We supply toys under our own label to supermarket chains. They list us afresh each year and send back whatever a child breaks in the first week. For next season we need a palm-sized quadcopter with caged rotors, for children flying in living rooms. It will hit walls, ceilings and furniture, land badly, and be picked up by its cage.

It flies from a 2.4 GHz hand controller. The controller and the USB charging lead are packed beside it as separate articles, and the lead's connector will follow the toy's. Use is indoors and dry. Parents should be able to replace a damaged propeller or motor at home.

The maker is a moulder of small plastic toys. Its toolroom builds moulds that open in one line, without side-moving cores. Assembly is by hand at benches, with simple fixtures.

| Need | Target or limit |
|---|---|
| Volume | 300,000 a year |
| Overall size | at most 105 × 105 × 40 mm |
| Mass, ready to fly | at most 35 g |
| Supply | rechargeable, 3.7 V nominal |
| Hover | 4.8 minutes a charge, at about 8 W |
| Full thrust at half charge | at least 1.3 times the weight |
| Guarding | a flat wall or ceiling touches no blade |
| Drop | 1 m, flat on a hard floor; flies on |
| Cage | holds an upward pull of 4 N at any rim |
| Power control | one press of at most 3 N; must stop the rotors whatever the software does |
| Cell | reached only with a tool (EN 62115); the fastener stays with the toy; charged without opening |
| Repair | propeller or motor changed with a small screwdriver, no soldering |

# The design

**What the flying and the falling ask**

1. **Mass budget.** I design for 28 g. My estimate piece by piece is nearer 31 g: motors 7, cell 5, electronics 3, frames 10.2, covers 2.7, the rest about 3. I use 31 g for every load.

2. **Load cases.** Hover needs 31/4 = 7.8 gf a rotor, and 1.3 times the weight needs 10 gf. A 1 m fall brings 0.031 × 9.81 × 1 = 0.30 J into the legs. That is far worse for the structure than thrust, which is about 0.12 N a rotor.

**Fitting four rotors round a body**

3. **Rotor size.** The propellers are 32 mm across in 35.2 mm rings, which leaves 1.6 mm at the tips. Rotor pitches of 53.5 and 52.5 mm leave 18.3 mm between left and right airways for the body. Filling the 105 mm limit would allow propellers of nearly 39 mm. The frames would then grow with their area, 10.2 × (105/91.7)² = 13.4 g, and leave under 1 g of the mass limit.

4. **Cell in the belly.** The motors are 15 mm long and hang below the propellers, so the legs must be tall anyway. The space between them is free, and the cell lies there, centred 1 mm behind the rotors' crossing. Putting its 8.4 mm bay above the floor would raise the craft from 33.5 to about 42 mm, over the limit. The bay's corners stay outside all four airways.

5. **A cage in two frames.** Each propeller runs between a lower hoop and an upper ring with a domed grille. In a single piece, the grille above and the struts below would shut the propeller out. Four separate cages would mean four pieces to handle. One upper frame carries all four rings and ties them together.

**Thrust from a 3.7 V cell**

6. **Motor.** A 6 × 15 mm coreless motor drives each propeller directly. Full throttle needs an estimated 0.53 mN·m at 36,000 rpm. The motor stalls at 1.5 mN·m and runs free at 65,000 rpm, so at 3.7 V it could turn 65,000 × (1 − 0.53/1.5) = 42,000 rpm. The difference covers the cell's sag. A 7 × 16 mm motor has 1.45 times the volume and would add about 1.75 × 0.45 × 4 = 3.2 g, again leaving under 1 g. The motor's own bushes carry the propeller.

7. **Cell and connectors.** Hover draws 8/3.7 = 2.2 A, so 200 mAh lasts 5.5 minutes if fully emptied; 4.8 minutes uses 88% of it. Full throttle takes about 5.1 A against 6 A steady. A start of all four rotors takes about 10.3 A against 12 A in bursts. The cell's plug is therefore a 15 A type. Each motor has a 3 A plug, which equals its stall current at 3.7 V. A full cell at 4.2 V can drive up to 3 × 4.2/3.7 = 3.4 A through a blocked rotor, so the firmware, which isn't part of this design, must cut the motor off after 0.2 s.

**Legs that let air past**

8. **Motor mounts.** The can is pressed up between three crush ribs, 5.8 mm across, until a lip stops it. The lip takes the thrust. Three struts 0.9 mm wide and one 2.7 mm arm carry each cup. Together they cover 5.4 × 12.9 = 70 mm², about 7% of the airway. The struts are 5.5 mm deep at the cup, because depth gives stiffness without blocking air.

9. **Leads.** Each motor's two 0.6 mm leads leave through a slot in the leg, which also admits cooling air. They run in a 1.3 mm channel under the arm, behind lips with a 0.35 mm gap, then rise through the floor to plugs on top of the board.

10. **Holding the cage down.** Each ring has two hooks and one screw. The barbs overlap their tabs by 0.4 mm. A hook alone would have 0.45 mm of room behind it and could swing free, so a heel at its root cuts that to 0.05 mm.

**A child's finger, and a child kept from the cell**

11. **Power button.** The button is a tongue in the rear panel over a 1.6 N switch. Its neck is 0.35 mm thick and adds about 0.1 N. At the full 1 mm wall it would be (1/0.35)³ = 23 times as stiff and break the 3 N limit. Each press flips an on/off chip that enables the logic supply. With that off, gate resistors hold all motors off.

12. **Battery door.** The door hinges on a 2 mm bar and shuts with a screw that hangs in it by its neck when loose. Foam presses the cell against the door. The cell's plug stands 5 mm out of its socket under the nose, where it is pulled and joined to the charging lead.

**Materials and moulds**

13. **PP for frames, covers, door and propellers.** The hooks, the button and the band over the covers' catches all bend, and PP tolerates more of that than ABS. The hooks strain by about 1.5 × 0.75 × 0.4/2.6² = 7% between barb and heel. If they don't stand that at every repair, they must be made longer or thinner. ABS would also add about 12.9 × (1.05/0.90 − 1) = 2.2 g in frames and covers.

- Lower frame: injection moulded, parted at the top of the floor. Windows in the arms and beside the bay let the cavity form the lips and hinge bar.
- Upper frame: moulded; the cavity reaches down inside each pillar to form barbs and screw bosses.
- Top shell, canopy, rear panel: moulded in polished cavities. Canopy and rear panel are gated at catches that end up hidden.
- Propellers: moulded in two hands, with blades 0.85 mm thick at mid-chord so that they fill.
- Door: moulded in PP; its hinge clip springs off the core.
- Feet: moulded in TPE.
- Cell pad: die-cut adhesive foam.
- Flight board: two-layer FR4, 0.8 mm, cut round the airways.
- Bought: motors, cell, switch, connectors, ten 1.4 mm screws and the captive 1.7 mm screw.

**Bench order**

1. Press the motors up into the cups, like types on each diagonal, then plug the legs with the feet.
2. Set the finished board on its posts, drive two screws and plug in the motors.
3. Press on the propellers by hand of rotation.
4. Snap on the upper frame and drive four screws from below.
5. Slide canopy and rear panel under the top shell's band until they catch; set the three on as one and drive four screws from below.
6. Insert the cell with its pad, plug it in, clip on the door, shut it and drive its screw.

For a propeller, pull the cell's plug so that its leads clear the nose screw, take out the four body screws and lift the top off. Take out the four ring screws, free the hooks with a fingernail and lift the cage. For a motor, also pull its propeller, plug and foot, free its leads from the arm's lips, and push the can down.

**Check against the brief**

| Target | Verdict |
|---|---|
| 300,000 a year | moulds suit it, and the pieces are drawn for ones that open in one line without side cores; not costed |
| Size | met: 91.7 × 90.7 × 33.5 mm |
| Mass | met on estimate, 28 to 31 g; to be weighed |
| 3.7 V | met |
| 4.8 minutes at 8 W | to be tested |
| Thrust | to be tested; estimated 47/31 = 1.5 |
| Guarding | met at rest: rings stand 3.1 mm beyond the tips; the grilles rise 3.5 mm above the hubs. How far a hit bends a ring into its 1.6 mm tip gap is to be worked out |
| 1 m drop | not met by estimate: the mounts yield at 0.08 of 0.30 J |
| 4 N at a rim | to be tested |
| Button force | about 1.7 N by calculation; to be tested |
| Stop without software | provided in the circuit; to be tested |
| Cell access and charging | met in layout; EN 62115 to be tested |
| Repair | met in layout, but slow: eight screws and eight hooks, whose release and repeated use are to be tested |
| 2.4 GHz link | to be tested |

Weak spots that must still change:

- **Drop.** I estimate that a mount yields at about 30 N, after 1.3 mm. Four mounts then store 4 × 30 × 1.3/2 = 78 N·mm, or 0.08 J of the 0.30 J. The rest relies on the toughness of PP. Taller, softer feet must take it before a mount reaches 30 N: at the 35 g limit that is 0.34 − 0.08 = 0.26 J, or about 2 × 260/(4 × 30) = 4.3 mm of give. The pads' 1.2 mm and the 6.5 mm of height left allow feet 7.7 mm tall, which must be hollow to give so much, and that is still to be tried.
- **Guarding.** The cage stops flat surfaces, not fingers. There is a 6 mm gap between hoop and ring, the grille's openings are wide, and the rotors are open below between the struts. A child's finger must not reach a turning blade, so all three openings need closer bars. Their spacing has to be worked out, and they cost thrust, mass and hover time, for which only 12% of the charge is spare.
- **Plug.** The cell's plug and lead loop hang exposed under the nose. The connector housing's sizes are estimated and must be checked against the supplier's drawing. A child will tug at the loop, so the bay must clamp the leads where they leave it, to keep the pull off the cell.

The model that follows has none of these changes yet, and each holds up its release until it has passed its test: a finger probe, a 1 m drop and a pull at the leads, with thrust, hover time, mass and height measured again.

design.py (build123d, millimetres) builds the pieces and their assembly, and ends with product, the parts list, where each made piece names the folder of its shop programs. Its other words: bodies: what moves as one, the first standing still; joins: how the copies of a body hold; joints: a tree, each at 0 in the pose drawn; after: joints that move first; holds_by: the pair that keeps a setting, or hand, or load; lifted: off the floor for this move; stops: copies that meet at the end of a range; followers: pushed along until they touch; cables: drawn only; order: each copy with the way it comes from, and how far; show: about six seconds of the product at work; comes_out: pulls right out; limbs: a latch, tab or flap that bends as part of its piece; yearly: how many are made in a year; spec: the ratings, loads, sizes and flows of such a product; turn: leaves its place by turning; drives: what moves each axis; balances: it walks, flies, swims or balances. Part 1 of 2:

FILE: design.py
import math
from functools import cache

from build123d import *


# Axes. +y is forward. Angles about a rotor are those of the front right one; the others are its mirror images.
PITCH_X, PITCH_Y = 53.5, 52.5
ROTOR_X, ROTOR_Y = PITCH_X / 2, PITCH_Y / 2
CORNERS = {"front right": (1, 1), "rear right": (1, -1), "rear left": (-1, -1), "front left": (-1, 1)}
CAGE_ANGLE, STRUT_SPREAD, ARM_ANGLE = 39, 102.5, 236
HOOK_ANGLES = (CAGE_ANGLE, CAGE_ANGLE - STRUT_SPREAD)
EYE_ANGLE = CAGE_ANGLE + STRUT_SPREAD

# Walls of ribs and hubs, of tub and bay, of the top shell and of the blue covers, and their drafts
WALL, TUB_T, SHELL_T, SKIN = 0.9, 1, 1, 1
DRAFT, DUCT_DRAFT = 0.6, 0.9
SLOPE = math.tan(math.radians(DRAFT))

# Thread-forming screws 1.4 x 6, and 1.4 x 4 for the board
SCREW_D, SCREW_L, BOARD_SCREW_L, SCREW_HEAD_D, SCREW_HEAD_H = 1.4, 6, 4, 2.7, 1.15
PILOT_D, CLEAR_D, BOSS_D, COVER_BOSS_D, LEAD_IN, FIT_PLAY = 1.1, 1.6, 2.8, 3.4, 0.3, 0.1
BODY_SCREWS = {"right": (22.5, 0), "left": (-22.5, 0), "nose": (0, 26.2), "tail": (0, -31.5)}

# Levels
FLOOR_Z, RING_Z, TOP_Z, CROWN_Z = 18, 24, 26, 30.5
UNDER_Z = FLOOR_Z - TUB_T
TAB_Z = 15  # underside of the tabs and eyes on which the struts end

# Outline of the body between the rings
BODY_X, NOSE_Y, TAIL_Y, TAIL_X = 28.1, 30.8, -37, 7.8
BODY_SIDE = [(12, NOSE_Y), (BODY_X, 12), (BODY_X, -12), (9.5, -29), (TAIL_X, TAIL_Y)]

# Upper frame
RING_R, DUCT_R, RING_EDGE, WEB_FILLET, RIM_W = 19.1, 17.6, 0.4, 0.6, 1.1
TIE_W = 6.4  # plates that the cover bosses pass
GRILLE_R = 18.4
BAR_T, GRILLE_SLANT, BROW_Z = 1, 55, 29
# Grille, as (outward, across) from the rotor; one half of it
CROWN_TIP, RIDGE_END, BROW_TIP = (9.8, 2.4), (-4.6, 11.1), (-14, 3.7)
GRILLE_RIM = [CROWN_TIP, (-4.2, 10.9), (-5.1, 11), BROW_TIP]
CROWN_CELL = [(8.7, 1.8), (-3.3, 9.3)]
BROW_CELL = [(-4.6, 9.7), (-12.2, 3.4)]
OUTER_LEG = [(9.4, 2.1), (17.4, 6.1), (16.4, 8.3), (8.5, 2.8)]
INNER_LEG = [(-13.3, 2.9), (-16.5, 7.6), (-17.4, 6.1), (-13.6, 2)]
TRUSS_FOOT = (12.4, 13.6)
TRUSS = [((5.1, 4.8), TRUSS_FOOT, 1.2), ((-3.9, 10.3), (1, 18.3), 1.05), ((11.8, 13.1), (-1, 15.1), 0.9), ((5.4, 5.3), (-1.2, 14.4), 0.95)]
PILLAR_TOP_W, PILLAR_FOOT_W, PILLAR_KNEE_Z = 7, 5.8, 21
PILLAR_IN = [(DUCT_R, RING_Z), (17.5, PILLAR_KNEE_Z), (17.1, FLOOR_Z)]
PILLAR_OUT = [(18.1, FLOOR_Z), (18.35, PILLAR_KNEE_Z), (18.5, RING_Z)]
HOOK_R, HOOK_T, HOOK_W, HOOK_BARB, HOOK_PLAY, HOOK_NOSE = 16.4, 0.75, 3, 0.45, 0.2, 1.2
HEEL_H, HEEL_RAMP, HEEL_PLAY = 0.6, 0.8, 0.05
BARB_Z = TAB_Z - HOOK_PLAY
EYE_R = 16.8
EYE_T = 2
EYE_Z, RING_BOSS_H = TAB_Z + EYE_T, SCREW_L - EYE_T

# Lower frame
HOOP_IN_R, HOOP_OUT_R = 17.1, 18.3
HOOP_H, STRUT_ROOT_H, ARM_H, CHANNEL_W, LIP_T = 1.5, 5.5, 3.1, 1.3, 0.7
HOOP_ARC, LINK_ARC = (-82, 155), (-100, 175)
STRUT_W, TAB_R, TAB_SWEEP, SLOT_W, EYE_D = 0.9, 15.6, 19, 3.4, 3
CUP_D = 8.5
CUP_TOP_Z, CUP_PRESS, CRUSH_D, CRUSH_PRESS, THRUST_LIP_D = 20.4, 0.06, 0.5, 0.2, 4.4
LEG_D, VENT_W, VENT_Z = 8.1, 3.2, 13
ARM_W, ARM_END_R = 2.7, 18.6
CLIPS_R, CLIP_WINDOW, LIP_L, LIP_GAP = (7.6, 13.7), 2.5, 1.4, 0.35
TOWER_D, TOWER_Z, TOWER_BORE, TOWER_SEAT_T, TOWER_RIM_H = 5.2, 22, 3.1, 1.4, 1
LIGHT_W, NOSE_LIGHT_Z, TAIL_LIGHT_Z = 11, 19.5, 21.5
AIR_WINDOW, AIR_PITCH = (10, 8), 13
TAIL_VENTS, TAIL_VENT, TAIL_VENT_Y, LEAD_WINDOW, LEAD_WINDOW_X = 3, (2, 5.5), -25.6, (2.6, 14), 18.4

# Top shell
SPINE_X, SPINE_LEAN, SPINE_BEND_Y, SPINE_END_Y = 9.1, 9, -20, 28.5
BAND_Z, BAND_CEILING_Z, BAND_EDGE, CROWN_R = 32.9, 31.4, 0.7, 90
DECK_X, DECK_R, DECK_LEAN, DECK_CORNER, DECK_EDGE = 26.9, 18.75, 32, 1.8, 0.4
DECK_TOP = [(26.3, 27.8), (19, 28.6), (11, 29)]
COVE_END = (8.1, 31)
FRONT_SEAM = [(-3, 30), (16, 30), (SPINE_END_Y, 27.2)]
REAR_SEAM = [(-5, 30), (-17, 30), (-38, 26.9)]
CANOPY_END_Y, PANEL_END_Y, END_R, END_GAP, END_LEAN = -1, -6.3, 55, 0.1, 1.5

# Blue covers, as rows of y, height, half width, edge radius and crown
CANOPY = [(-2, 33.2, 8.55, 1.3, 0.4), (4, 33.45, 8.55, 1.3, 0.4), (10, 33.4, 8.55, 1.3, 0.4), (16, 33, 8.5, 1.3, 0.4), (21.5, 32.2, 8.5, 1.3, 0.4),
          (26.3, 30.9, 8.45, 1.3, 0.35), (30.3, 28.9, 8.45, 1.2, 0.3), (33, 25.7, 8.55, 1, 0.2), (34.5, 21.2, 9.1, 0.5, 0.05)]
PANEL = [(-5, 33, 7.85, 0.7, 0.35), (-11, 32.85, 7.85, 0.7, 0.35), (-17, 32.5, 7.85, 0.7, 0.35), (-23.5, 31.75, 7.7, 0.7, 0.35),
         (-30, 30.6, 7.4, 0.7, 0.3), (-37, 28.9, 7, 0.7, 0.3)]
COVER_DEPTH, COVER_EDGE, PANEL_TAIL_Y = 5.4, 0.4, -36.1
BEVEL_L, BEVEL_ANGLE, BEVEL_R = 1, 30, 76
CHIN, CHIN_Z = (31.1, 32.7), 22
TONGUE_W, TONGUE_L, CATCH_W, CATCH_L, CATCH_BARB = 1.6, 2.2, 3, 0.9, 0.35
TONGUE_X = SPINE_X - SHELL_T - (BAND_CEILING_Z - TOP_Z) * math.tan(math.radians(SPINE_LEAN)) - FIT_PLAY - TONGUE_W / 2
GUIDE_Y, GUIDE_T, GUIDE_W, GUIDE_H = 15.5, 0.7, 1.4, 1
BUTTON_Y, BUTTON_R, BUTTON_SLOT, NECK_W, NECK_L = -16.5, 2.2, 0.4, 2.1, 4
SYMBOL_R, SYMBOL_W, SYMBOL_GAP = 1.35, 0.5, 80
SYMBOL_DEPTH, NECK_T, PAD_T, POST_D, POST_GAP = 0.6, 0.35, 1.6, 1.6, 0.02

# Propellers, as rows of radius, leading edge and trailing edge
PROP_R, HUB_R, TIP_CORNER = 16, 3.1, 0.7
BLADE = [(1.4, -2.3, 2.2), (4.3, -2.15, 3.25), (7.3, -2.1, 3.7), (10.3, -2.15, 3.3), (13.3, -2.3, 2.45), (16.3, -2.45, 1.1)]
# For each row the leading edge's height and the fall to the trailing edge, a pitch of about 26
TWIST = [(24.4, 2.6), (24.6, 3), (24.6, 3.1), (24.3, 2.2), (24.05, 1.5), (23.75, 0.9)]
CAMBER, BLADE_TRIM = 0.05, 0.25
BLADE_T, BLADE_EDGE_T = 0.85, 0.45  # thick enough to fill
HUB_Z, HUB_H, DOME_H, HUB_BOSS_R, HUB_ROOM_H, PROP_PRESS, PROP_RELIEF = 21.4, 3, 2.6, 1.2, 3, 0.08, 0.06

# Coreless motor 6 x 15 with a 0.8 shaft
MOTOR_D, MOTOR_L, MOTOR_Z, BUSH_H, SHAFT_D, SHAFT_L = 6, 15, 4.5, 0.5, 0.8, 5
CAN_TOP_Z, SHAFT_END = MOTOR_Z + MOTOR_L, MOTOR_L + BUSH_H + SHAFT_L
PROP_BORE_L = MOTOR_Z + SHAFT_END - HUB_Z

# Feet
FOOT_D, FOOT_H, STEM_T, KEY_H, FOOT_PRESS = 7.8, 1.2, 1, 0.8, 0.4

# Cell with its protection board, and its bay, which has room for a pack that is 0.5 oversize
CELL_W, CELL_L, CELL_T, CELL_Y, CELL_PLAY = 17, 27, 7, -1, 0.5
FOAM_W, FOAM_L, FOAM_T, FOAM_SQUEEZE, FOAM_CORNER = 14, 4, 2, 0.6, 1
BAY_X, BAY_L, BAY_Z, BAY_CORNER = CELL_W / 2 + CELL_PLAY, CELL_L + 2 * CELL_PLAY, UNDER_Z - CELL_T - FOAM_T + FOAM_SQUEEZE, 0.6
CELL_LEAD_X, CELL_LEAD_Z, CELL_LEAD_NOTCH = -5.4, 10.3, (3.6, 2.8)

# Battery door, its snap hinge and its captive screw
DOOR_T, DOOR_ANGLE, NAIL_L = 1, 184, 1.5
DOOR_Z = BAY_Z - DOOR_T
HINGE_X, HINGE_Z, BAR_D, BAR_L, LUG_T, LUG_R = 12.4, 9.7, 2, 12, 1.2, 1.3
CLIP_T, CLIP_PLAY, CLIP_THROAT = 0.9, 0.2, 1.7
DOOR_SCREW, DOOR_BOSS_D, DOOR_HOLE_D, DOOR_PILOT_D, DOOR_POCKET_D = (-11.8, CELL_Y), 4, 1.4, 1.35, 2.2
CAPTIVE_D, CAPTIVE_L, CAPTIVE_PITCH, CAPTIVE_HEAD, CAPTIVE_NECK_D, CAPTIVE_NECK_L = 1.7, 8, 0.6, (3.2, 1.4), 1.15, 4.6

# Flight board and what stands on it
BOARD_Z, BOARD_T, BOARD_WING_X, BOARD_FRONT_Y, BOARD_REAR_Y, BOARD_DUCT_R, BOARD_CORNER = 22, 0.8, 17.6, 23.4, -28.6, 19.35, 1
BOARD_POST_X, BOARD_POST_Y, POST_FOOT_D = 6.8, 11, 3
BOARD_SCREWS = [(BOARD_POST_X, -BOARD_POST_Y), (0, 15)]
BOARD_RESTS = [(-BOARD_POST_X, -BOARD_POST_Y), (-BOARD_POST_X, BOARD_POST_Y), (BOARD_POST_X, BOARD_POST_Y)]
# Motor connectors, Molex Pico-EZmate 78171-0002 and 78172-0002: x runs along the leads
MOTOR_SOCKET_X, MOTOR_SOCKET_Y, MOTOR_POLE_PITCH = 14.6, 3.6, 1.2
HEADER, HEADER_SHIFT, HEADER_WALL, HEADER_FLOOR, MATED_H, BLADE_PIN, MOTOR_LEAD_H = (4.5, 4.2, 1.4), 0.27, 0.4, 0.3, 1.55, (1.2, 0.15, 1), 1.1
# Cell connector, A30, with the 1 mm pins of a BT2.0; sizes estimated, to be checked against the supplier's drawing
CELL_SOCKET, CELL_POLE_PITCH, CELL_PIN_D, CELL_HOLE_D, CELL_SOCKET_BODY, PLUG_GRIP = (0, 20.5), 2.5, 1, 1.2, (6.4, 3.8, 5.5), 5
PLUG_PRESS, CONTACT_T, PIN_TAIL = 0.06, 0.15, 0.6
FRONT_LIGHTS, FRONT_WINDOW, REAR_LIGHTS, REAR_WINDOW = (5.8, 21.2), (2.2, 2.6), (1.5, -20.4), (5.4, 2.6)
SWITCH_BODY, PLUNGER_D, PLUNGER_FLOOR, SWITCH_H, SWITCH_TRAVEL = (4.5, 4.5, 2.8), 2.5, 0.8, 7, 0.2
MOTOR_LEAD_D, CELL_LEAD_D = 0.6, 1.3  # AWG 28 and AWG 22

LOW = (Align.CENTER, Align.CENTER, Align.MIN)
HIGH = (Align.CENTER, Align.CENTER, Align.MAX)


def tan(degrees):
    return math.tan(math.radians(degrees))


def polar(radius, degrees):
    return radius * math.cos(math.radians(degrees)), radius * math.sin(math.radians(degrees))


def level(z):
    return Plane.XY.offset(z)


def upright(degrees):
    """The plane through the z axis at that angle: x is the radius, y the height."""
    return Plane.XZ.rotated((0, 0, degrees))


def turned(profile, middle=0, sweep=360):
    """A solid of revolution from (radius, z) corners, or its sector about the angle middle."""
    with BuildPart() as solid:
        with BuildSketch(upright(middle - sweep / 2)):
            Polygon(*profile, align=None)
        revolve(axis=Axis.Z, revolution_arc=sweep)
    return solid.part


def sector(r0, r1, z0, z1, start, end):
    return turned([(r0, z0), (r1, z0), (r1, z1), (r0, z1)], (start + end) / 2, end - start)


def prism(plane, corners, width):
    """A polygon drawn out by width, half to each side of its plane."""
    with BuildPart() as solid:
        with BuildSketch(plane):
            Polygon(*corners, align=None)
        extrude(amount=width / 2, both=True)
    return solid.part


def drafted(sketch, z0, z1, lean=DRAFT):
    """A sketch at z0, drawn up or down to z1 and narrowing by lean degrees."""
    with BuildPart() as solid:
        extrude(sketch, amount=abs(z1 - z0), taper=lean)
    return (solid.part if z1 > z0 else solid.part.mirror(Plane.XY)).moved(Location((0, 0, z0)))


def at_rotors(solid):
    """What is built about the front right rotor's axis, at all four rotors."""
    right = solid.moved(Location((ROTOR_X, ROTOR_Y, 0)))
    front = [right, right.mirror(Plane.YZ)]
    return front + [half.mirror(Plane.XZ) for half in front]


def ducts(radius, z0, z1, lean):
    """The four air ways: that radius at z0, opening by lean degrees toward z1."""
    return at_rotors(turned([(0, z0), (radius, z0), (radius + abs(z1 - z0) * tan(lean), z1), (0, z1)], 45 + 180))


def body_plan(inset=0):
    with BuildSketch() as plan:
        Polygon(*reversed(BODY_SIDE), *[(-x, y) for x, y in BODY_SIDE], align=None)
        if inset:
            offset(amount=-inset, kind=Kind.INTERSECTION)
    return plan.sketch


def pilot(depth):
    """The cored hole for a screw that enters at z = 0 and goes up, with its lead-in."""
    wall = [(PILOT_D / 2 + (BOARD_SCREW_L / 2 - z) * SLOPE, z) for z in (LEAD_IN, depth)]
    return turned([(0, 0), ((PILOT_D + LEAD_IN) / 2, 0), *wall, (0, depth)])


def rib(width, top_z, height):
    """A drafted rib that hangs from top_z and runs along x from the z axis out past the rings."""
    half, foot = width / 2, width / 2 - height * SLOPE
    return prism(Plane.YZ.offset(RING_R / 2), [(-foot, top_z - height), (foot, top_z - height), (half, top_z), (-half, top_z)], RING_R)


def cover_boss(ceiling_z, rise=SKIN / 2):
    """The screw boss that hangs from a cover down into the socket of a tower on the lower frame. It is cored to the ceiling, and goes on into the wall by rise."""
    r, top_z = COVER_BOSS_D / 2, ceiling_z + rise
    with BuildPart() as boss:
        add(turned([(0, TOWER_Z), (r - LEAD_IN, TOWER_Z), (r, TOWER_Z + LEAD_IN), (r + (top_z - TOWER_Z) * SLOPE, top_z), (0, top_z)]))
        with Locations((0, 0, TOWER_Z)):
            add(pilot(ceiling_z - TOWER_Z), mode=Mode.SUBTRACT)
    return boss.part


# Upper frame

@cache
def dome(inset=0):
    """The faceted dome on which a grille's bars lie, about its own axes."""
    facets = [[(*RIDGE_END, CROWN_Z), (RIDGE_END[0], 0, CROWN_Z), (*BROW_TIP, BROW_Z)],
              [(*CROWN_TIP, CROWN_Z), (*RIDGE_END, CROWN_Z), (*TRUSS_FOOT, TOP_Z)],
              [(*CROWN_TIP, CROWN_Z), *[(*foot, TOP_Z) for foot in OUTER_LEG[1:3]]],
              [(*BROW_TIP, BROW_Z), *[(*foot, TOP_Z) for foot in INNER_LEG[1:3]]]]
    facets += [[(u, -v, z) for u, v, z in facet] for facet in facets[1:]]
    foot = GRILLE_R - inset / math.sin(math.radians(GRILLE_SLANT))
    edge = [(foot - (z - TOP_Z) / tan(GRILLE_SLANT), z) for z in (RING_Z + 0.5, CROWN_Z - inset)]
    with BuildPart() as solid:
        add(turned([(0, edge[0][1]), *edge, (0, edge[1][1])]))
        for a, b, c in ([Vector(p) for p in facet] for facet in facets):
            normal = (b - a).cross(c - a)
            split(bisect_by=Plane(a, z_dir=normal if normal.Z > 0 else -normal).offset(-inset), keep=Keep.BOTTOM)
    return solid.part


def grille():
    def both_sides(half):
        return [*half, *[(u, -v) for u, v in reversed(half)]]

    def plan(corners):
        with BuildSketch() as sketch:
            Polygon(*corners, align=None)
        return sketch.sketch

    def bar(start, end, width):
        a, b = Vector(start), Vector(end)
        aside = (b - a).normalized().rotate(Axis.Z, 90) * width / 2
        return [(p.X, p.Y) for p in (a - aside, b - aside, b + aside, a + aside)]

    low, high = RING_Z + 0.4, CROWN_Z + 0.5
    with BuildPart() as bars:
        for corners in (OUTER_LEG, INNER_LEG, *[bar(*member) for member in TRUSS]):
            add(drafted(plan(corners), low, high))
        mirror(about=Plane.XZ)
        add(drafted(plan(both_sides(GRILLE_RIM)), low, high))
        for cell in (CROWN_CELL, BROW_CELL):
            add(drafted(plan(both_sides(cell)), high, low), mode=Mode.SUBTRACT)
        add(dome(), mode=Mode.INTERSECT)
        add(dome(BAR_T), mode=Mode.SUBTRACT)
    return bars.part


def pillar():
    with BuildPart() as solid:
        add(turned(PILLAR_IN + PILLAR_OUT, 0, 40))
        taper = [(-PILLAR_FOOT_W / 2, FLOOR_Z), (PILLAR_FOOT_W / 2, FLOOR_Z), (PILLAR_TOP_W / 2, RING_Z), (-PILLAR_TOP_W / 2, RING_Z)]
        add(prism(Plane.YZ, taper, 4 * RING_R), mode=Mode.INTERSECT)
    return solid.part


def hook():
    """Its square barb catches under the tab, where a fingernail frees it. A heel at its root fills the slot, so that the pillar can't swing it free."""
    back, tip_z = HOOK_R + HOOK_T, BARB_Z - HOOK_NOSE
    heel, heel_z, ramp_z = back + HOOK_BARB - HEEL_PLAY, FLOOR_Z - HEEL_H, FLOOR_Z - HEEL_H - HEEL_RAMP
    profile = [(HOOK_R, BARB_Z), (HOOK_R - HOOK_BARB, BARB_Z), (HOOK_R - HOOK_BARB, BARB_Z - 0.2), (HOOK_R + 0.2, tip_z), (back, tip_z),
               (back + (ramp_z - tip_z) * SLOPE, ramp_z), (heel, heel_z), (heel + HEEL_H * SLOPE, FLOOR_Z),
               (DUCT_R, FLOOR_Z), (DUCT_R, FLOOR_Z + 2.2), (HOOK_R + 0.06, FLOOR_Z + 0.5)]
    sides = [(HOOK_W / 2 - 0.1, tip_z), (HOOK_W / 2, BARB_Z), (HOOK_W / 2 - 0.1, PILLAR_KNEE_Z)]
    return turned(profile, 0, 20) & prism(Plane.YZ, sides + [(-y, z) for y, z in reversed(sides)], 4 * RING_R)


@cache
def make_upper_frame():
    with BuildPart() as cage:
        add(grille(), rotation=(0, 0, CAGE_ANGLE))
        for angle in (*HOOK_ANGLES, EYE_ANGLE):
            add(pillar(), rotation=(0, 0, angle))
        for angle in HOOK_ANGLES:
            add(hook(), rotation=(0, 0, angle))
        with Locations((*polar(EYE_R, EYE_ANGLE), EYE_Z)):
            Cylinder(BOSS_D / 2 + 0.05, RING_BOSS_H / 2, align=LOW)
            with Locations((0, 0, RING_BOSS_H / 2)):
                Cone(BOSS_D / 2 + 0.05, BOSS_D / 2, RING_BOSS_H / 2, align=LOW)
            add(pilot(RING_BOSS_H), mode=Mode.SUBTRACT)

    with BuildPart() as frame:
        # Four rings and the body's rim
        with BuildSketch(level(RING_Z)) as outline:
            add(body_plan())
            with GridLocations(PITCH_X, PITCH_Y, 2, 2):
                Circle(RING_R)
            fillet([v for v in outline.vertices() if abs(v.X) < BODY_X + 0.1], WEB_FILLET)
        extrude(amount=TOP_Z - RING_Z, taper=1)
        fillet(frame.faces().sort_by(Axis.Z)[-1].edges(), RING_EDGE)
        with Locations((0, 0, RING_Z)), GridLocations(PITCH_X, PITCH_Y, 2, 2):
            Cylinder(DUCT_R, TOP_Z - RING_Z, align=LOW, mode=Mode.SUBTRACT)
        # Hollow middle, with tie plates round the cover bosses
        with BuildSketch(level(RING_Z)) as room:
            add(body_plan(RIM_W))
            with GridLocations(PITCH_X, PITCH_Y, 2, 2):
                Circle(RING_R - 0.2, mode=Mode.SUBTRACT)
        extrude(amount=TOP_Z - RING_Z - WALL, mode=Mode.SUBTRACT)
        with BuildSketch(level(RING_Z)):
            add(room.sketch_local)
            side, front, rear = BODY_SCREWS["right"][0], BODY_SCREWS["nose"][1], BODY_SCREWS["tail"][1]
            with Locations((0, (front + rear) / 2)):
                Rectangle(2 * side - TIE_W, front - rear - TIE_W, mode=Mode.INTERSECT)
            with Locations(*BODY_SCREWS.values()):
                Circle(COVER_BOSS_D / 2 + 0.3)
        extrude(amount=TOP_Z - RING_Z, mode=Mode.SUBTRACT)
        add(at_rotors(cage.part))
    return frame.part


# Lower frame

def bore_radius(z):
    """A cup's drafted bore, which is snug at the can's top and opens toward the foot."""
    return (MOTOR_D - CUP_PRESS) / 2 + (CAN_TOP_Z - z) * SLOPE


def motor_bore():
    """The can is pressed up through the leg between three crush ribs, and stops under a lip that takes the thrust."""
    wall = [(bore_radius(z), z) for z in (FOOT_H + LEAD_IN, CAN_TOP_Z)]
    crush = turned([(0, MOTOR_Z), (0.1, MOTOR_Z), (CRUSH_D / 2, MOTOR_Z + 0.6), (CRUSH_D / 2, CAN_TOP_Z), (0, CAN_TOP_Z)], 180)
    with BuildPart() as bore:
        add(turned([(0, FOOT_H), (wall[0][0] + 0.2, FOOT_H), *wall, (THRUST_LIP_D / 2 + 0.2, CAN_TOP_Z), (THRUST_LIP_D / 2, CUP_TOP_Z), (0, CUP_TOP_Z)], ARM_ANGLE + 180))
        with PolarLocations((MOTOR_D - CRUSH_PRESS + CRUSH_D) / 2, 3, ARM_ANGLE + 180):
            add(crush, mode=Mode.SUBTRACT)
    return bore.part


def vent(play=0):
    """The slot in a leg for leads and cooling air, along x."""
    half = VENT_W / 2 - play
    return prism(Plane.YZ.offset(CUP_D / 2), [(-half - 0.2, 0), (half + 0.2, 0), (half, VENT_Z), (-half, VENT_Z)], CUP_D)


def eye_seat():
    """The notch over an eye that locates the upper frame's screw boss, along x."""
    half = BOSS_D / 2 + 0.05 + FIT_PLAY
    side = [(-half, EYE_Z), (half, EYE_Z), (half + LEAD_IN, FLOOR_Z), (-half - LEAD_IN, FLOOR_Z)]
    return prism(Plane.YZ.offset(EYE_R - half + BOSS_D), side, 2 * BOSS_D)


def clip_windows(z):
    """The windows in an arm's roof, down to z, through which its lips are moulded."""
    with BuildPart() as windows:
        with Locations(*[(r, 0, z) for r in CLIPS_R]):
            Box(CLIP_WINDOW, CHANNEL_W, FLOOR_Z - z, align=LOW)
    return windows.part


def hoop():
    """The lower hoop, with a slotted tab for each hook. It is as deep as the struts where they end on it, and from there to the body."""
    half_slot, half_tab = math.degrees(SLOT_W / HOOK_R) / 2, TAB_SWEEP / 2
    with BuildPart() as ring:
        add(sector(TAB_R, HOOP_OUT_R, TAB_Z, FLOOR_Z, *LINK_ARC))
        for arc in ((LINK_ARC[0] - 1, HOOP_ARC[0]), (HOOP_ARC[1], LINK_ARC[1] + 1)):
            add(sector(HOOP_IN_R, DUCT_R + WALL, TAB_Z, FLOOR_Z, *arc))
            add(sector(CUP_D, DUCT_R, VENT_Z, RING_Z, *arc), mode=Mode.SUBTRACT)
        outer, side = HOOK_ANGLES
        for arc in ((LINK_ARC[0], side - half_tab), (side + half_tab, outer - half_tab), (outer + half_tab, LINK_ARC[1])):
            add(sector(CUP_D, HOOP_IN_R, VENT_Z, RING_Z, *arc), mode=Mode.SUBTRACT)
        for arc in ((side + TAB_SWEEP, outer - half_tab - 2), (outer + half_tab + 2, EYE_ANGLE - TAB_SWEEP)):
            add(sector(CUP_D, RING_R, VENT_Z, FLOOR_Z - HOOP_H, *arc), mode=Mode.SUBTRACT)
        for angle in HOOK_ANGLES:
            add(sector(HOOK_R - 0.05, HOOK_R + HOOK_T + HOOK_BARB, VENT_Z, RING_Z, angle - half_slot, angle + half_slot), mode=Mode.SUBTRACT)
    return ring.part


def motor_mount():
    """Cup, struts, wire arm and lower hoop about one rotor."""
    arm_z, cup_r = FLOOR_Z - ARM_H, CUP_D / 2
    with BuildPart() as arm:
        add(rib(ARM_W, FLOOR_Z, ARM_H))
        split(bisect_by=Plane.YZ.offset(ARM_END_R), keep=Keep.BOTTOM)
        with Locations((0, 0, UNDER_Z)):
            Box(2 * ARM_END_R, CHANNEL_W, ARM_H, align=HIGH, mode=Mode.SUBTRACT)
        add(clip_windows(UNDER_Z), mode=Mode.SUBTRACT)
        with Locations(*[(r, side * (LIP_GAP + CHANNEL_W) / 4, arm_z) for r in CLIPS_R for side in (1, -1)]):
            Box(LIP_L, (CHANNEL_W - LIP_GAP) / 2, LIP_T, align=LOW)

    with BuildPart() as mount:
        add(turned([(0, FOOT_H), (LEG_D / 2, FOOT_H), (cup_r, FLOOR_Z), (cup_r - 0.05, CUP_TOP_Z - 2 * LEAD_IN), (cup_r - 2 * LEAD_IN, CUP_TOP_Z), (0, CUP_TOP_Z)]))
        add(vent(), rotation=(0, 0, ARM_ANGLE), mode=Mode.SUBTRACT)
        add(arm.part, rotation=(0, 0, ARM_ANGLE))
        for angle, end in (*[(a, TAB_R + 0.2) for a in HOOK_ANGLES], (EYE_ANGLE, EYE_R - CLEAR_D / 2 - 0.2)):
            side = [(LEG_D / 2, FLOOR_Z - STRUT_ROOT_H), (end, TAB_Z), (end, FLOOR_Z), (LEG_D / 2, FLOOR_Z)]
            add(prism(Plane.XZ, side, 2 * STRUT_W) & rib(STRUT_W, FLOOR_Z, STRUT_ROOT_H), rotation=(0, 0, angle))
        add(motor_bore(), mode=Mode.SUBTRACT)
        add(hoop())
        # Eye for the ring's screw
        with Locations((*polar(EYE_R, EYE_ANGLE), TAB_Z)):
            Cylinder(SCREW_HEAD_D / 2 + 0.3, HOOP_H, align=HIGH, mode=Mode.SUBTRACT)
            Cylinder(EYE_D / 2 - 0.05, EYE_T, align=LOW)
            Cylinder(CLEAR_D / 2, EYE_T, align=LOW, mode=Mode.SUBTRACT)
        add(eye_seat(), rotation=(0, 0, EYE_ANGLE), mode=Mode.SUBTRACT)
    return mount.part


def tub(inset, *levels):
    """The body between the ducts; it is widest at the first level."""
    with BuildPart() as solid:
        add(drafted(body_plan(inset), *levels))
        add(ducts(DUCT_R + inset, *levels, DUCT_DRAFT), mode=Mode.SUBTRACT)
    return solid.part


def bay_plan(grow=0):
    with BuildSketch() as plan:
        with Locations((0, CELL_Y)):
            RectangleRounded(2 * (BAY_X + grow), BAY_L + 2 * grow, BAY_CORNER + grow)
    return plan.sketch


def hinge_window():
    """The way through the floor and between the lugs by which the top of the hinge bar is moulded."""
    with BuildPart() as way:
        for z in (HINGE_Z, FLOOR_Z):
            grow = (z - HINGE_Z) * SLOPE
            with BuildSketch(level(z)):
                with Locations((BAY_X + TUB_T + (HINGE_Z - BAY_Z) * SLOPE - grow, CELL_Y)):
                    Rectangle(HINGE_X + LUG_R + LEAD_IN - BAY_X - TUB_T + 4 * grow, BAR_L + 2 * grow, align=(Align.MIN, Align.CENTER))
        loft()
    return way.part


def hinge_lugs():
    """Two ribs on the bay's right wall, which carry the door's bar."""
    wall_x, foot_z = BAY_X + TUB_T / 2, HINGE_Z - LUG_R
    with BuildPart() as lugs:
        with BuildSketch(Plane.XZ.offset(-CELL_Y)):
            Polygon((wall_x, HINGE_Z - BAR_D / 2), (HINGE_X, HINGE_Z - BAR_D / 2), (HINGE_X + LUG_R, HINGE_Z), (HINGE_X + LUG_R + 0.1, UNDER_Z), (wall_x, UNDER_Z), align=None)
            with Locations((HINGE_X, HINGE_Z)):
                Circle(LUG_R)
        extrude(amount=BAR_L, both=True)
        inner, outer, grow = BAR_L / 2, BAR_L / 2 + LUG_T, (UNDER_Z - foot_z) * SLOPE
        sides = [(inner + 0.02, foot_z), (outer, foot_z), (outer + grow, UNDER_Z), (inner, UNDER_Z), (inner, HINGE_Z)]
        add(Compound([prism(Plane.YZ, [(CELL_Y + way * y, z) for y, z in sides], 4 * HINGE_X) for way in (1, -1)]), mode=Mode.INTERSECT)
    return lugs.part


@cache
def make_lower_frame():
    bay_h = UNDER_Z - BAY_Z
    with BuildPart() as frame:
        # Tub and floor
        add(tub(0, FLOOR_Z, RING_Z))
        add(tub(TUB_T + (RING_Z - FLOOR_Z) * SLOPE, RING_Z, FLOOR_Z), mode=Mode.SUBTRACT)
        with BuildSketch(level(UNDER_Z)):
            add(body_plan())
            with GridLocations(PITCH_X, PITCH_Y, 2, 2):
                Circle(DUCT_R, mode=Mode.SUBTRACT)
        extrude(amount=TUB_T)
        # Openings for the lights at nose and tail
        for y, z in ((NOSE_Y, NOSE_LIGHT_Z), (TAIL_Y, TAIL_LIGHT_Z)):
            notch = [(-LIGHT_W / 2, z), (LIGHT_W / 2, z), (LIGHT_W / 2 + 0.4, RING_Z + 1), (-LIGHT_W / 2 - 0.4, RING_Z + 1)]
            add(prism(Plane.XZ.offset(-y), notch, 3), mode=Mode.SUBTRACT)
        # Battery bay: a smooth pocket, its walls closed but for a notch that the cell's leads fill
        add(drafted(bay_plan(TUB_T + bay_h * SLOPE), UNDER_Z, BAY_Z))
        add(drafted(bay_plan(), BAY_Z, UNDER_Z), mode=Mode.SUBTRACT)
        half, high = CELL_LEAD_NOTCH[0] / 2, CELL_LEAD_NOTCH[1]
        with Locations((CELL_LEAD_X, CELL_Y + BAY_L / 2, BAY_Z)):
            add(prism(Plane.XZ, [(-half - LEAD_IN, 0), (half + LEAD_IN, 0), (half, high), (-half, high)], 3 * TUB_T), mode=Mode.SUBTRACT)
        # The door's hinge bar on the right. On the left its screw's boss, with a pocket in which the loosened thread hangs
        add(hinge_lugs())
        add(hinge_window(), mode=Mode.SUBTRACT)
        with Locations((HINGE_X, CELL_Y, HINGE_Z)):
            Cylinder(BAR_D / 2, BAR_L + LUG_T, rotation=(90, 0, 0))
        pocket_z = DOOR_Z + CAPTIVE_NECK_L
        with Locations((*DOOR_SCREW, 0)):
            add(turned([(0, BAY_Z), (DOOR_BOSS_D / 2 - 0.1, BAY_Z), (DOOR_BOSS_D / 2, UNDER_Z), (0, UNDER_Z)]))
            add(turned([(0, BAY_Z), (DOOR_POCKET_D / 2 + 0.1, BAY_Z), (DOOR_POCKET_D / 2, pocket_z - LEAD_IN), (DOOR_PILOT_D / 2 + 0.02, pocket_z),
                        (DOOR_PILOT_D / 2 - 0.03, UNDER_Z), (0, UNDER_Z)]), mode=Mode.SUBTRACT)
        # Towers for the body screws, with sockets that locate the covers' bosses
        rim_z, socket_r = TOWER_Z + TOWER_RIM_H, COVER_BOSS_D / 2 + FIT_PLAY
        with Locations(*[(x, y, 0) for x, y in BODY_SCREWS.values()]):
            add(turned([(0, FLOOR_Z), (TOWER_D / 2 + 0.06, FLOOR_Z), (TOWER_D / 2, rim_z), (0, rim_z)]))
            add(turned([(0, UNDER_Z), (TOWER_BORE / 2 + 0.1, UNDER_Z), (TOWER_BORE / 2, TOWER_Z - TOWER_SEAT_T), (CLEAR_D / 2, TOWER_Z - TOWER_SEAT_T),
                        (CLEAR_D / 2, TOWER_Z), (socket_r, TOWER_Z), (socket_r, rim_z - LEAD_IN), (socket_r + LEAD_IN, rim_z), (0, rim_z)]), mode=Mode.SUBTRACT)
        # Posts under the board, and the windows for the motor leads, the cell socket, the lights and air
        with Locations(*[(x, y, FLOOR_Z) for x, y in BOARD_SCREWS]):
            Cone(POST_FOOT_D / 2, BOSS_D / 2, BOARD_Z - FLOOR_Z, align=LOW)
        with Locations(*[Location((x, y, BOARD_Z), (180, 0, 0)) for x, y in BOARD_SCREWS]):
            add(pilot(BOARD_Z - FLOOR_Z), mode=Mode.SUBTRACT)
        with Locations(*[(x, y, FLOOR_Z) for x, y in BOARD_RESTS]):
            Cone(WALL + 0.1, WALL, BOARD_Z - FLOOR_Z, align=LOW)
        with BuildSketch(level(UNDER_Z)):
            with Locations(CELL_SOCKET):
                RectangleRounded(*(size + 2 * LEAD_IN for size in CELL_SOCKET_BODY[:2]), 0.4)
            with Locations((0, FRONT_LIGHTS[1])), GridLocations(2 * FRONT_LIGHTS[0], 0, 2, 1):
                RectangleRounded(*FRONT_WINDOW, 0.8)
            with Locations((0, REAR_LIGHTS[1])):
                RectangleRounded(*REAR_WINDOW, 0.8)
            with Locations((0, CELL_Y)), GridLocations(0, AIR_PITCH, 1, 2):
                RectangleRounded(*AIR_WINDOW, 1.5)
            with Locations((0, TAIL_VENT_Y)), GridLocations(TAIL_VENT[0] + 1.4, 0, TAIL_VENTS, 1):
                RectangleRounded(*TAIL_VENT, 0.6)
            with GridLocations(2 * LEAD_WINDOW_X, 0, 2, 1):
                RectangleRounded(*LEAD_WINDOW, 0.6)
        extrude(amount=TUB_T, mode=Mode.SUBTRACT)
        add(at_rotors(motor_mount()))
    return frame.part


# Top shell and blue covers

def cover_end(y, way, inset=0, lean=END_LEAN):
    """What a cover may fill: it ends at the band in a flat arc through y, and lies on the side way."""
    radii = [END_R - inset - (z - CROWN_Z) * tan(lean) for z in (FLOOR_Z, 2 * TOP_Z)]
    return turned([(0, FLOOR_Z), (radii[0], FLOOR_Z), (radii[1], 2 * TOP_Z), (0, 2 * TOP_Z)], -90 * way).moved(Location((0, y + way * END_R, 0)))


def beside(seam, z):
    """All that lies between a seam and the level z."""
    return prism(Plane.YZ, [*seam, (seam[-1][0], z), (seam[0][0], z)], 4 * SPINE_X)


def decks(inset):
    """Both side decks, which rise from the frame's rim to a cove at the spine."""
    top = [(x - inset * share, z - inset) for (x, z), share in zip(DECK_TOP, (0.7, 0, 0.2))]
    with BuildPart() as solid:
        with BuildSketch(Plane.XZ):
            with BuildLine():
                Polyline((0, TOP_Z), (DECK_X - inset * 1.1, TOP_Z), top[0])
                deck = ThreePointArc(*top)
                cove = TangentArc(top[2], (COVE_END[0] - inset * 0.8, COVE_END[1] - inset * 0.6), tangent=deck % 1)
                Polyline(cove @ 1, (0, (cove @ 1).Y), (0, TOP_Z))
            make_face()
            mirror(about=Plane.YZ)
        extrude(amount=ROTOR_Y - 1, both=True)
        add(ducts(DECK_R + inset / math.cos(math.radians(DECK_LEAN)), TOP_Z, BAND_Z, DECK_LEAN), mode=Mode.SUBTRACT)
        fillet([e for e in solid.edges() if abs(e.center().X) > DECK_TOP[1][0] and abs(e.tangent_at(0.5).Z) > 0.5], DECK_CORNER - inset)
        if not inset:
            crest = [f for f in solid.faces() if f.normal_at().Z > 0.9 and abs(f.center().X) > DECK_TOP[2][0]]
            fillet([e for f in crest for e in f.edges() if abs(e.center().X) > DECK_TOP[2][0] + 1], DECK_EDGE)
    return solid.part


@cache
def shell_body(inset=0):
    """Spine, band and decks as one solid, cut down to the seams of the blue covers."""
    side, tail = SPINE_X - inset, (TAIL_X - inset, TAIL_Y + inset)
    with BuildPart() as solid:
        with BuildSketch(level(TOP_Z)):
            with BuildLine():
                Polyline((side, SPINE_BEND_Y), (side, NOSE_Y + 2), (-side, NOSE_Y + 2), (-side, SPINE_BEND_Y))
                for way in (-1, 1):
                    TangentArc((way * side, SPINE_BEND_Y), (way * tail[0], tail[1]), tangent=(0, -1))
                Line((-tail[0], tail[1]), tail)
            make_face()
        extrude(amount=(BAND_CEILING_Z + (SHELL_T - inset) / 2 if inset else BAND_Z + 0.5) - TOP_Z, taper=SPINE_LEAN)
        if not inset:
            with Locations((0, 0, BAND_Z - CROWN_R)):
                Cylinder(CROWN_R, 2 * PITCH_Y, rotation=(90, 0, 0), mode=Mode.INTERSECT)
            fillet([e for e in solid.edges().filter_by(Axis.Y) if e.center().Z > BAND_CEILING_Z], BAND_EDGE)
        add(decks(inset))
        for seam, y, way in ((FRONT_SEAM, CANOPY_END_Y - END_GAP, 1), (REAR_SEAM, PANEL_END_Y + END_GAP, -1)):
            add(beside(seam, 2 * TOP_Z) & cover_end(y, way, lean=-END_LEAN), mode=Mode.SUBTRACT)
        split(bisect_by=Plane.XZ.offset(-SPINE_END_Y), keep=Keep.TOP)
    return solid.part


def catch_pocket():
    """The pocket under the band, into which the covers' catches snap."""
    reach = TONGUE_L - CATCH_L - FIT_PLAY / 2
    with BuildPart() as pocket:
        with Locations((0, (CANOPY_END_Y + PANEL_END_Y) / 2, BAND_CEILING_Z)):
            Box(CATCH_W + 1, CANOPY_END_Y - PANEL_END_Y - 2 * reach, CATCH_BARB + FIT_PLAY, align=LOW)
    return pocket.part


@cache
def make_top_shell():
    with BuildPart() as shell:
        add(shell_body())
        add(shell_body(SHELL_T), mode=Mode.SUBTRACT)
        add(catch_pocket(), mode=Mode.SUBTRACT)
        with Locations(BODY_SCREWS["right"], BODY_SCREWS["left"]):
            add(cover_boss(DECK_TOP[0][1] - SHELL_T / 2))
    return shell.part


def crest_line(rows):
    return Edge.make_spline([Vector(0, y, z) for y, z, *_ in sorted(rows)])


def roof(rows, inset=0):
    """A crowned cover, lofted through sections that stand square to its crest."""
    crest, depth = crest_line(rows), COVER_DEPTH + inset
    with BuildPart() as solid:
        for y, z, half, corner, crown in sorted(rows):
            half, shoulder = half - inset, -inset - crown
            base = half + (depth + shoulder) * tan(SPINE_LEAN)
            with BuildSketch(Plane((0, y, z), x_dir=(1, 0, 0), z_dir=-crest.tangent_at(Vector(0, y, z)))) as section:
                with BuildLine():
                    Polyline((-half, shoulder), (-base, -depth), (base, -depth), (half, shoulder))
                    ThreePointArc((half, shoulder), (0, -inset), (-half, shoulder))
                make_face()
                fillet(section.vertices().sort_by(Axis.Y)[-2:], max(corner - inset, 0.3))
        loft()
    return solid.part


def tongues(y, way, seam_z):
    """Two tongues that reach from a cover's end at y under the band and fit between its walls, and a catch between them that bows the band up as it goes in."""
    root, tip, top = y + way * (SKIN + 0.2), y - way * TONGUE_L, BAND_CEILING_Z - FIT_PLAY
    side = [(root, seam_z), (tip, seam_z), (tip, top - LEAD_IN), (tip + way * 2 * LEAD_IN, top), (root, top)]
    inner, outer = TONGUE_X - TONGUE_W / 2, TONGUE_X + TONGUE_W / 2
    plan = [(inner, root), (inner, tip), (outer - LEAD_IN, tip), (outer, tip + way * 2 * LEAD_IN), (outer, root)]
    back, crest = tip + way * CATCH_L, BAND_CEILING_Z + CATCH_BARB
    catch = [(y + way * SKIN / 2, seam_z), (tip, seam_z), (tip, top), (back - way * 0.15, crest), (back, crest), (back, top), (y + way * SKIN / 2, top)]
    with BuildPart() as solid:
        add(prism(Plane.YZ.offset(TONGUE_X), side, 2 * TONGUE_W))
        add(prism(level(seam_z), plan, 4 * SKIN), mode=Mode.INTERSECT)
        mirror(about=Plane.YZ)
        add(prism(Plane.YZ, catch, CATCH_W))
    return solid.part


def guides(rows, y, seam_z):
    """Two ribs that hang from a cover's roof at y and fit between the shell's walls."""
    edge, foot_z = SPINE_X - SHELL_T - (seam_z - TOP_Z) * tan(SPINE_LEAN) - FIT_PLAY, seam_z - GUIDE_H
    face = [(edge - GUIDE_W, foot_z), (edge - LEAD_IN, foot_z), (edge, foot_z + 2 * LEAD_IN), (edge, seam_z), (SPINE_X, seam_z), (SPINE_X, BAND_Z), (edge - GUIDE_W - 0.1, BAND_Z)]
    half, grow = GUIDE_T / 2, (BAND_Z - foot_z) * SLOPE
    with BuildPart() as ribs:
        add(prism(Plane.XZ.offset(-y), face, 2 * GUIDE_T))
        add(prism(Plane.YZ, [(y - half, foot_z), (y + half, foot_z), (y + half + grow, BAND_Z), (y - half - grow, BAND_Z)], 4 * SPINE_X), mode=Mode.INTERSECT)
        add(roof(rows, SKIN / 2), mode=Mode.INTERSECT)
        mirror(about=Plane.YZ)
    return ribs.part


def canopy_line():
    """The canopy's lower edge from the side: on the shell, on the rings, then down its chin."""
    return [*FRONT_SEAM, (SPINE_END_Y + 0.1, TOP_Z), (CHIN[0], TOP_Z), (CHIN[1], CHIN_Z), (ROTOR_Y + RING_R, CHIN_Z)]


def under_canopy():
    """The shell and the frames on which the canopy sits; its chin hangs down between the front rings."""
    with BuildPart() as solid:
        add(beside(canopy_line(), 0))
        add(ducts(RING_R + 0.35, FLOOR_Z, TOP_Z, -1.5)[:2])
    return solid.part


def round_end(solid, y):
    """The edges along which a cover's top meets its end at y."""
    end = min(solid.faces().filter_by(GeomType.CONE), key=lambda face: abs(face.center().Y - y))
    return end.edges().sort_by(Axis.Z)[1:]


@cache
def make_canopy():
    with BuildPart() as canopy:
        add(roof(CANOPY))
        add(cover_end(CANOPY_END_Y, 1), mode=Mode.INTERSECT)
        fillet(round_end(canopy, CANOPY_END_Y), COVER_EDGE)
        add(roof(CANOPY, SKIN) & cover_end(CANOPY_END_Y, 1, SKIN), mode=Mode.SUBTRACT)
        add(under_canopy(), mode=Mode.SUBTRACT)
        add(tongues(CANOPY_END_Y, 1, FRONT_SEAM[0][1]))
        add(guides(CANOPY, GUIDE_Y, FRONT_SEAM[0][1]))
        # The roof slopes over the boss, so the boss's top is cut to follow it
        y, z = CANOPY[5][:2]
        slope = crest_line(CANOPY).tangent_at(Vector(0, y, z))
        boss = cover_boss(z - SKIN - 0.2, 2 * SKIN).moved(Location((*BODY_SCREWS["nose"], 0)))
        add(boss.split(Plane((0, y, z - SKIN / 2), z_dir=(0, -slope.Z, slope.Y)), Keep.BOTTOM))
    return canopy.part


def button_plane(y=BUTTON_Y):
    """The plane that touches the rear panel's crest at y."""
    crest = crest_line(PANEL)
    point = crest.intersect(Plane.XZ.offset(-y)).vertices()[0]
    tangent = crest.tangent_at(Vector(point))
    return Plane(Vector(point), x_dir=(1, 0, 0), z_dir=(0, -tangent.Z, tangent.Y))


def button_plan(grow=0):
    with BuildSketch() as plan:
        Circle(BUTTON_R + grow)
        Rectangle(NECK_W + 2 * grow, NECK_L, align=(Align.CENTER, Align.MAX))
    return plan.sketch


def power_symbol():
    """The open ring and the bar that are sunk into the button."""
    with BuildPart() as grooves:
        with BuildSketch(button_plane().offset(-SYMBOL_DEPTH)):
            with BuildLine(mode=Mode.PRIVATE) as ring:
                CenterArc((0, 0), SYMBOL_R, 90 + SYMBOL_GAP / 2, 360 - SYMBOL_GAP)
            SlotArc(ring.wire(), SYMBOL_W)
            with Locations((0, SYMBOL_R / 2)):
                SlotCenterToCenter(SYMBOL_R, SYMBOL_W, rotation=90)
        extrude(amount=PAD_T, dir=(0, 0, 1))
    return grooves.part


def panel_body(inset=0):
    with BuildPart() as solid:
        add(roof(PANEL, inset))
        add(cover_end(PANEL_END_Y, -1, inset), mode=Mode.INTERSECT)
        if not inset:
            # A crowned bevel falls from a straight crease to the band
            with Locations(Location(button_plane(PANEL_END_Y - BEVEL_L).origin, (-BEVEL_ANGLE, 0, 0))), Locations((0, 0, -BEVEL_R)):
                Cylinder(BEVEL_R, 2 * PITCH_Y, rotation=(90, 0, 0), mode=Mode.INTERSECT)
        split(bisect_by=Plane((0, PANEL_TAIL_Y + inset, REAR_SEAM[-1][1]), z_dir=(0, 1, -tan(SPINE_LEAN))))
    return solid.part


@cache
def make_rear_panel():
    top, post_z = button_plane(), BOARD_Z + BOARD_T + SWITCH_H + POST_GAP
    with BuildPart() as panel:
        add(panel_body())
        add(panel_body(SKIN), mode=Mode.SUBTRACT)
        add(beside(REAR_SEAM, 0), mode=Mode.SUBTRACT)
        add(tongues(PANEL_END_Y, -1, REAR_SEAM[0][1]))
        add(guides(PANEL, -GUIDE_Y, REAR_SEAM[0][1]))
        with Locations(BODY_SCREWS["tail"]):
            add(cover_boss(button_plane(BODY_SCREWS["tail"][1]).origin.Z - SKIN))
        # The button: a keyhole slot frees it, and its thin neck springs. The neck is too soft to work the switch by itself,
        # so it takes up scatter in the heights: it bears 0.6 of yield when the gap is 0.1 too wide, and 0.8 at 0.25.
        with BuildSketch(Plane((0, BUTTON_Y, CROWN_Z))):
            add(button_plan(BUTTON_SLOT))
            add(button_plan(), mode=Mode.SUBTRACT)
        extrude(amount=BAND_Z - CROWN_Z, mode=Mode.SUBTRACT)
        with BuildSketch(button_plane(BUTTON_Y - (NECK_L + BUTTON_R) / 2).offset(-NECK_T)):
            Rectangle(NECK_W + BUTTON_SLOT, NECK_L - BUTTON_R + 0.2)
        extrude(amount=SKIN, dir=(0, 0, -1), mode=Mode.SUBTRACT)
        with BuildSketch(top.offset(-PAD_T)):
            Circle(BUTTON_R - 0.1)
        extrude(amount=PAD_T - NECK_T - 0.1, dir=(0, 0, 1))
        with Locations((0, BUTTON_Y, post_z)):
            Cone(POST_D / 2, POST_D / 2 + 0.1, top.origin.Z - PAD_T + 0.3 - post_z, align=LOW)
        add(power_symbol(), mode=Mode.SUBTRACT)
    return panel.part


# Propellers

def blade_sheet(below=None):
    """The twisted, cambered sheet that a blade is trimmed from; or, down to the level below, what lies under its middle."""
    with BuildPart() as sheet:
        for (r, lead, trail), (top, fall) in zip(BLADE, TWIST):
            more = BLADE_TRIM * fall / (trail - lead)
            line = [(lead - BLADE_TRIM, top + more), ((lead + trail) / 2, top - fall / 2 + CAMBER * (trail - lead)), (trail + BLADE_TRIM, top - fall - more)]
            steep = math.hypot(1, fall / (trail - lead))
            upper, lower = ([(y, z + side * steep * t / 2) for (y, z), t in zip(line, (BLADE_EDGE_T, BLADE_T, BLADE_EDGE_T))] for side in (1, -1))
            with BuildSketch(Plane.YZ.offset(r)):
                with BuildLine():
                    if below:
                        ThreePointArc(*line)
                        Polyline(line[2], (line[2][0] + 0.2, below), (line[0][0] - 0.2, below), line[0])
                    else:
                        ThreePointArc(*upper)
                        Line(upper[2], lower[2])
                        ThreePointArc(*reversed(lower))
                        Line(lower[0], upper[0])
                make_face()
        loft()
    return sheet.part


@cache
def make_propeller_cw():
    """Turns clockwise seen from above: the straight edge leads."""
    with BuildPart() as blade:
        with BuildSketch(level(FLOOR_Z)) as plan:
            with BuildLine():
                lead = Spline(*[(r, y) for r, y, _ in BLADE])
                trail = Spline(*[(r, y) for r, _, y in BLADE])
                Line(lead @ 0, trail @ 0)
                Line(lead @ 1, trail @ 1)
            make_face()
            with Locations(Rotation(0, 0, 180)):
                Circle(PROP_R, mode=Mode.INTERSECT)
            fillet(plan.vertices().sort_by(Axis.X)[-2:], TIP_CORNER)
        extrude(amount=TOP_Z - FLOOR_Z, dir=(0, 0, 1))
        add(blade_sheet(), mode=Mode.INTERSECT)

    with BuildPart() as propeller:
        with BuildSketch(upright(60)):
            with Locations((0, HUB_Z + HUB_H)):
                Ellipse(HUB_R, DOME_H)
                Rectangle(2 * HUB_R, HUB_H, align=(Align.CENTER, Align.MAX))
            split(bisect_by=Plane.YZ)
        revolve(axis=Axis.Z)
        with PolarLocations(0, 3):
            add(blade.part)
        room, bore = HUB_R - WALL, (SHAFT_D + PROP_RELIEF) / 2
        add(turned([(HUB_BOSS_R - 0.05, HUB_Z), (room + 0.05, HUB_Z), (room - 0.05, HUB_Z + HUB_ROOM_H), (HUB_BOSS_R + 0.05, HUB_Z + HUB_ROOM_H)]), mode=Mode.SUBTRACT)
        # The shaft crushes three flats in the bore, so the boss round it is hardly stretched
        with BuildSketch(level(HUB_Z)):
            Circle(bore)
            RegularPolygon((SHAFT_D - PROP_PRESS) / 2, 3, major_radius=False, mode=Mode.INTERSECT)
        extrude(amount=PROP_BORE_L, mode=Mode.SUBTRACT)
        add(turned([(0, HUB_Z), (bore + 0.15, HUB_Z), (bore - 0.15, HUB_Z + 0.5), (0, HUB_Z + 0.5)]), mode=Mode.SUBTRACT)
    return propeller.part

def make_propeller_ccw():
    with BuildPart() as propeller:
        add(make_propeller_cw().mirror(Plane.YZ))
    return propeller.part


# Door, feet, pad and board

def make_battery_door():
    """A plate with a clip that snaps over the hinge bar. The clip's mouth faces down, so the shut door can't be pulled off it."""
    bore, half, y = (BAR_D + CLIP_PLAY) / 2, (BAR_L - CLIP_PLAY) / 2, CELL_Y
    outer, throat = bore + CLIP_T, CLIP_THROAT / 2
    throat_z = -math.sqrt(bore ** 2 - throat ** 2)
    with BuildPart() as door:
        with BuildSketch(level(DOOR_Z)) as plan:
            add(bay_plan(TUB_T))
            # The ear for the screw stands out past the boss for a fingernail
            SlotCenterPoint((-BAY_X, y), (DOOR_SCREW[0] - NAIL_L, y), DOOR_BOSS_D + 1)
            fillet([v for v in plan.vertices() if abs(v.X + BAY_X + TUB_T) < 0.01 and abs(v.Y - y) < DOOR_BOSS_D], 1)
        extrude(amount=DOOR_T)
        chamfer(door.faces().sort_by(Axis.Z)[0].edges(), LEAD_IN)
        with Locations((*DOOR_SCREW, DOOR_Z)):
            Cylinder(DOOR_HOLE_D / 2, DOOR_T, align=LOW, mode=Mode.SUBTRACT)
        with BuildSketch(Plane((HINGE_X, y, HINGE_Z), x_dir=(1, 0, 0), z_dir=(0, -1, 0))):
            Circle(outer)
            foot_x, low, high = BAY_X - HINGE_X, DOOR_Z - HINGE_Z, BAY_Z - HINGE_Z
            Polygon((foot_x, low), (0, low), (0, 0), (-outer, 0), (-outer - 0.05, high), (foot_x, high), align=None)
            Circle(bore, mode=Mode.SUBTRACT)
            Polygon((-throat, throat_z), (-bore - LEAD_IN, low), (outer, low), (outer, -bore), (bore, -bore), (throat, throat_z), align=None, mode=Mode.SUBTRACT)
        extrude(amount=half, both=True)
    return door.part


def make_foot():
    """A pad whose hollow stem is squeezed into the leg and backs the motor; a key in the leg's slot turns its notch to the leads."""
    r, stem = FOOT_D / 2, bore_radius(MOTOR_Z)
    with BuildPart() as foot:
        with BuildSketch(upright(180)) as section:
            Polygon((0, 0), (r - 0.1, 0), (r, FOOT_H), (bore_radius(FOOT_H) + FOOT_PRESS / 2, FOOT_H), (stem + FOOT_PRESS / 2, MOTOR_Z - 3 * LEAD_IN),
                    (stem - LEAD_IN, MOTOR_Z), (stem - STEM_T, MOTOR_Z), (stem - STEM_T - 0.1, FOOT_H), (0, FOOT_H), align=None)
            fillet(section.vertices().group_by(Axis.Y)[0].sort_by(Axis.X)[-1], 0.7)
        revolve(axis=Axis.Z)
        notch = [(-STEM_T, FOOT_H + KEY_H), (STEM_T, FOOT_H + KEY_H), (STEM_T + 0.1, MOTOR_Z), (-STEM_T - 0.1, MOTOR_Z)]
        add(prism(Plane.YZ.offset(r), notch, r + 2), mode=Mode.SUBTRACT)
        add(sector(stem - 0.5, r - 0.1, FOOT_H, FOOT_H + KEY_H, -45, 45) & vent(0.1))
    return foot.part


def make_cell_pad():
    with BuildPart() as pad:
        with BuildSketch():
            RectangleRounded(FOAM_W, FOAM_L, FOAM_CORNER)
        extrude(amount=FOAM_T)
    return pad.part


def board_plan():
    with BuildSketch() as plan:
        with Locations((0, (BOARD_FRONT_Y + BOARD_REAR_Y) / 2)):
            Rectangle(2 * BOARD_WING_X, BOARD_FRONT_Y - BOARD_REAR_Y)
        with GridLocations(PITCH_X, PITCH_Y, 2, 2):
            Circle(BOARD_DUCT_R, mode=Mode.SUBTRACT)
        fillet(plan.vertices(), BOARD_CORNER)
    return plan.sketch


def socket_place(sx, sy):
    """A motor's socket stands on a wing of the board, and its leads leave outboard."""
    return Location((sx * MOTOR_SOCKET_X, sy * MOTOR_SOCKET_Y, BOARD_Z + BOARD_T), (0, 0, 0 if sx > 0 else 180))


CELL_SOCKET_PLACE = Location((*CELL_SOCKET, BOARD_Z), (180, 0, 0))


def make_flight_board():
    with BuildPart() as board:
        with BuildSketch():
            add(board_plan())
            with Locations(*BOARD_SCREWS):
                Circle(CLEAR_D / 2, mode=Mode.SUBTRACT)
            with Locations(CELL_SOCKET), GridLocations(CELL_POLE_PITCH, 0, 2, 1):
                Circle(CELL_HOLE_D / 2, mode=Mode.SUBTRACT)
        extrude(amount=BOARD_T)
    return board.part


# Bought parts

def make_motor_case():
    """Can, brush cap, magnet and bushes."""
    r, bush = MOTOR_D / 2, SHAFT_D / 2 + 0.02
    with BuildPart() as case:
        add(turned([(0, 0), (r - 0.2, 0), (r, 0.2), (r, MOTOR_L - 0.3), (r - 0.3, MOTOR_L), (1, MOTOR_L), (1, MOTOR_L + BUSH_H), (bush, MOTOR_L + BUSH_H),
                    (bush, 4), (2.1, 4), (2.1, MOTOR_L - 0.8), (r - 0.3, MOTOR_L - 0.8), (r - 0.3, 2), (0, 2)]))
    return case.part


def make_motor_rotor():
    """Shaft, commutator and bell winding."""
    r = SHAFT_D / 2
    with BuildPart() as rotor:
        add(turned([(0, 2.03), (0.8, 2.03), (0.8, 3.2), (2.55, 3.2), (2.55, MOTOR_L - 1.4), (2.25, MOTOR_L - 1.4), (2.25, 3.95), (r, 3.95),
                    (r, SHAFT_END - 0.1), (r - 0.1, SHAFT_END), (0, SHAFT_END)]))
    return rotor.part


def make_cell():
    with BuildPart() as cell:
        Box(CELL_W, CELL_L, CELL_T, align=LOW)
        fillet(cell.edges().filter_by(Axis.Y), 1.5)
        fillet(cell.edges().group_by(Axis.Y)[0] + cell.edges().group_by(Axis.Y)[-1], 0.5)
    return cell.part


def motor_plug_plan(press=0):
    """A motor plug's outline, with the rib that keys it."""
    length, width = (size - 2 * HEADER_WALL for size in HEADER[:2])
    with BuildSketch() as plan:
        with Locations((HEADER_SHIFT, 0)):
            Rectangle(length + press, width + press)
            Rectangle(length / 2 + HEADER_WALL / 2, 0.6, align=(Align.MAX, Align.CENTER))
    return plan.sketch


def make_motor_socket():
    with BuildPart() as socket:
        with Locations((HEADER_SHIFT, 0)):
            Box(*HEADER, align=LOW)
        with BuildSketch(level(HEADER_FLOOR)):
            add(motor_plug_plan())
        extrude(amount=MATED_H, mode=Mode.SUBTRACT)
        with Locations((HEADER_SHIFT + HEADER[0] / 2, 0, MOTOR_LEAD_H - MOTOR_LEAD_D * 0.7)):
            Box(3 * HEADER_WALL, 2 * MOTOR_POLE_PITCH, MATED_H, align=LOW, mode=Mode.SUBTRACT)
        with GridLocations(0, MOTOR_POLE_PITCH, 1, 2):
            add(make_motor_socket_pin(), mode=Mode.SUBTRACT)
    return socket.part


def make_motor_socket_pin():
    """A blade, with its solder tail."""
    with BuildPart() as pin:
        Box(*BLADE_PIN, align=LOW)
        Box(HEADER[0] / 2 - 0.1, 2 * CONTACT_T, CONTACT_T, align=(Align.MAX, Align.CENTER, Align.MIN))
    return pin.part
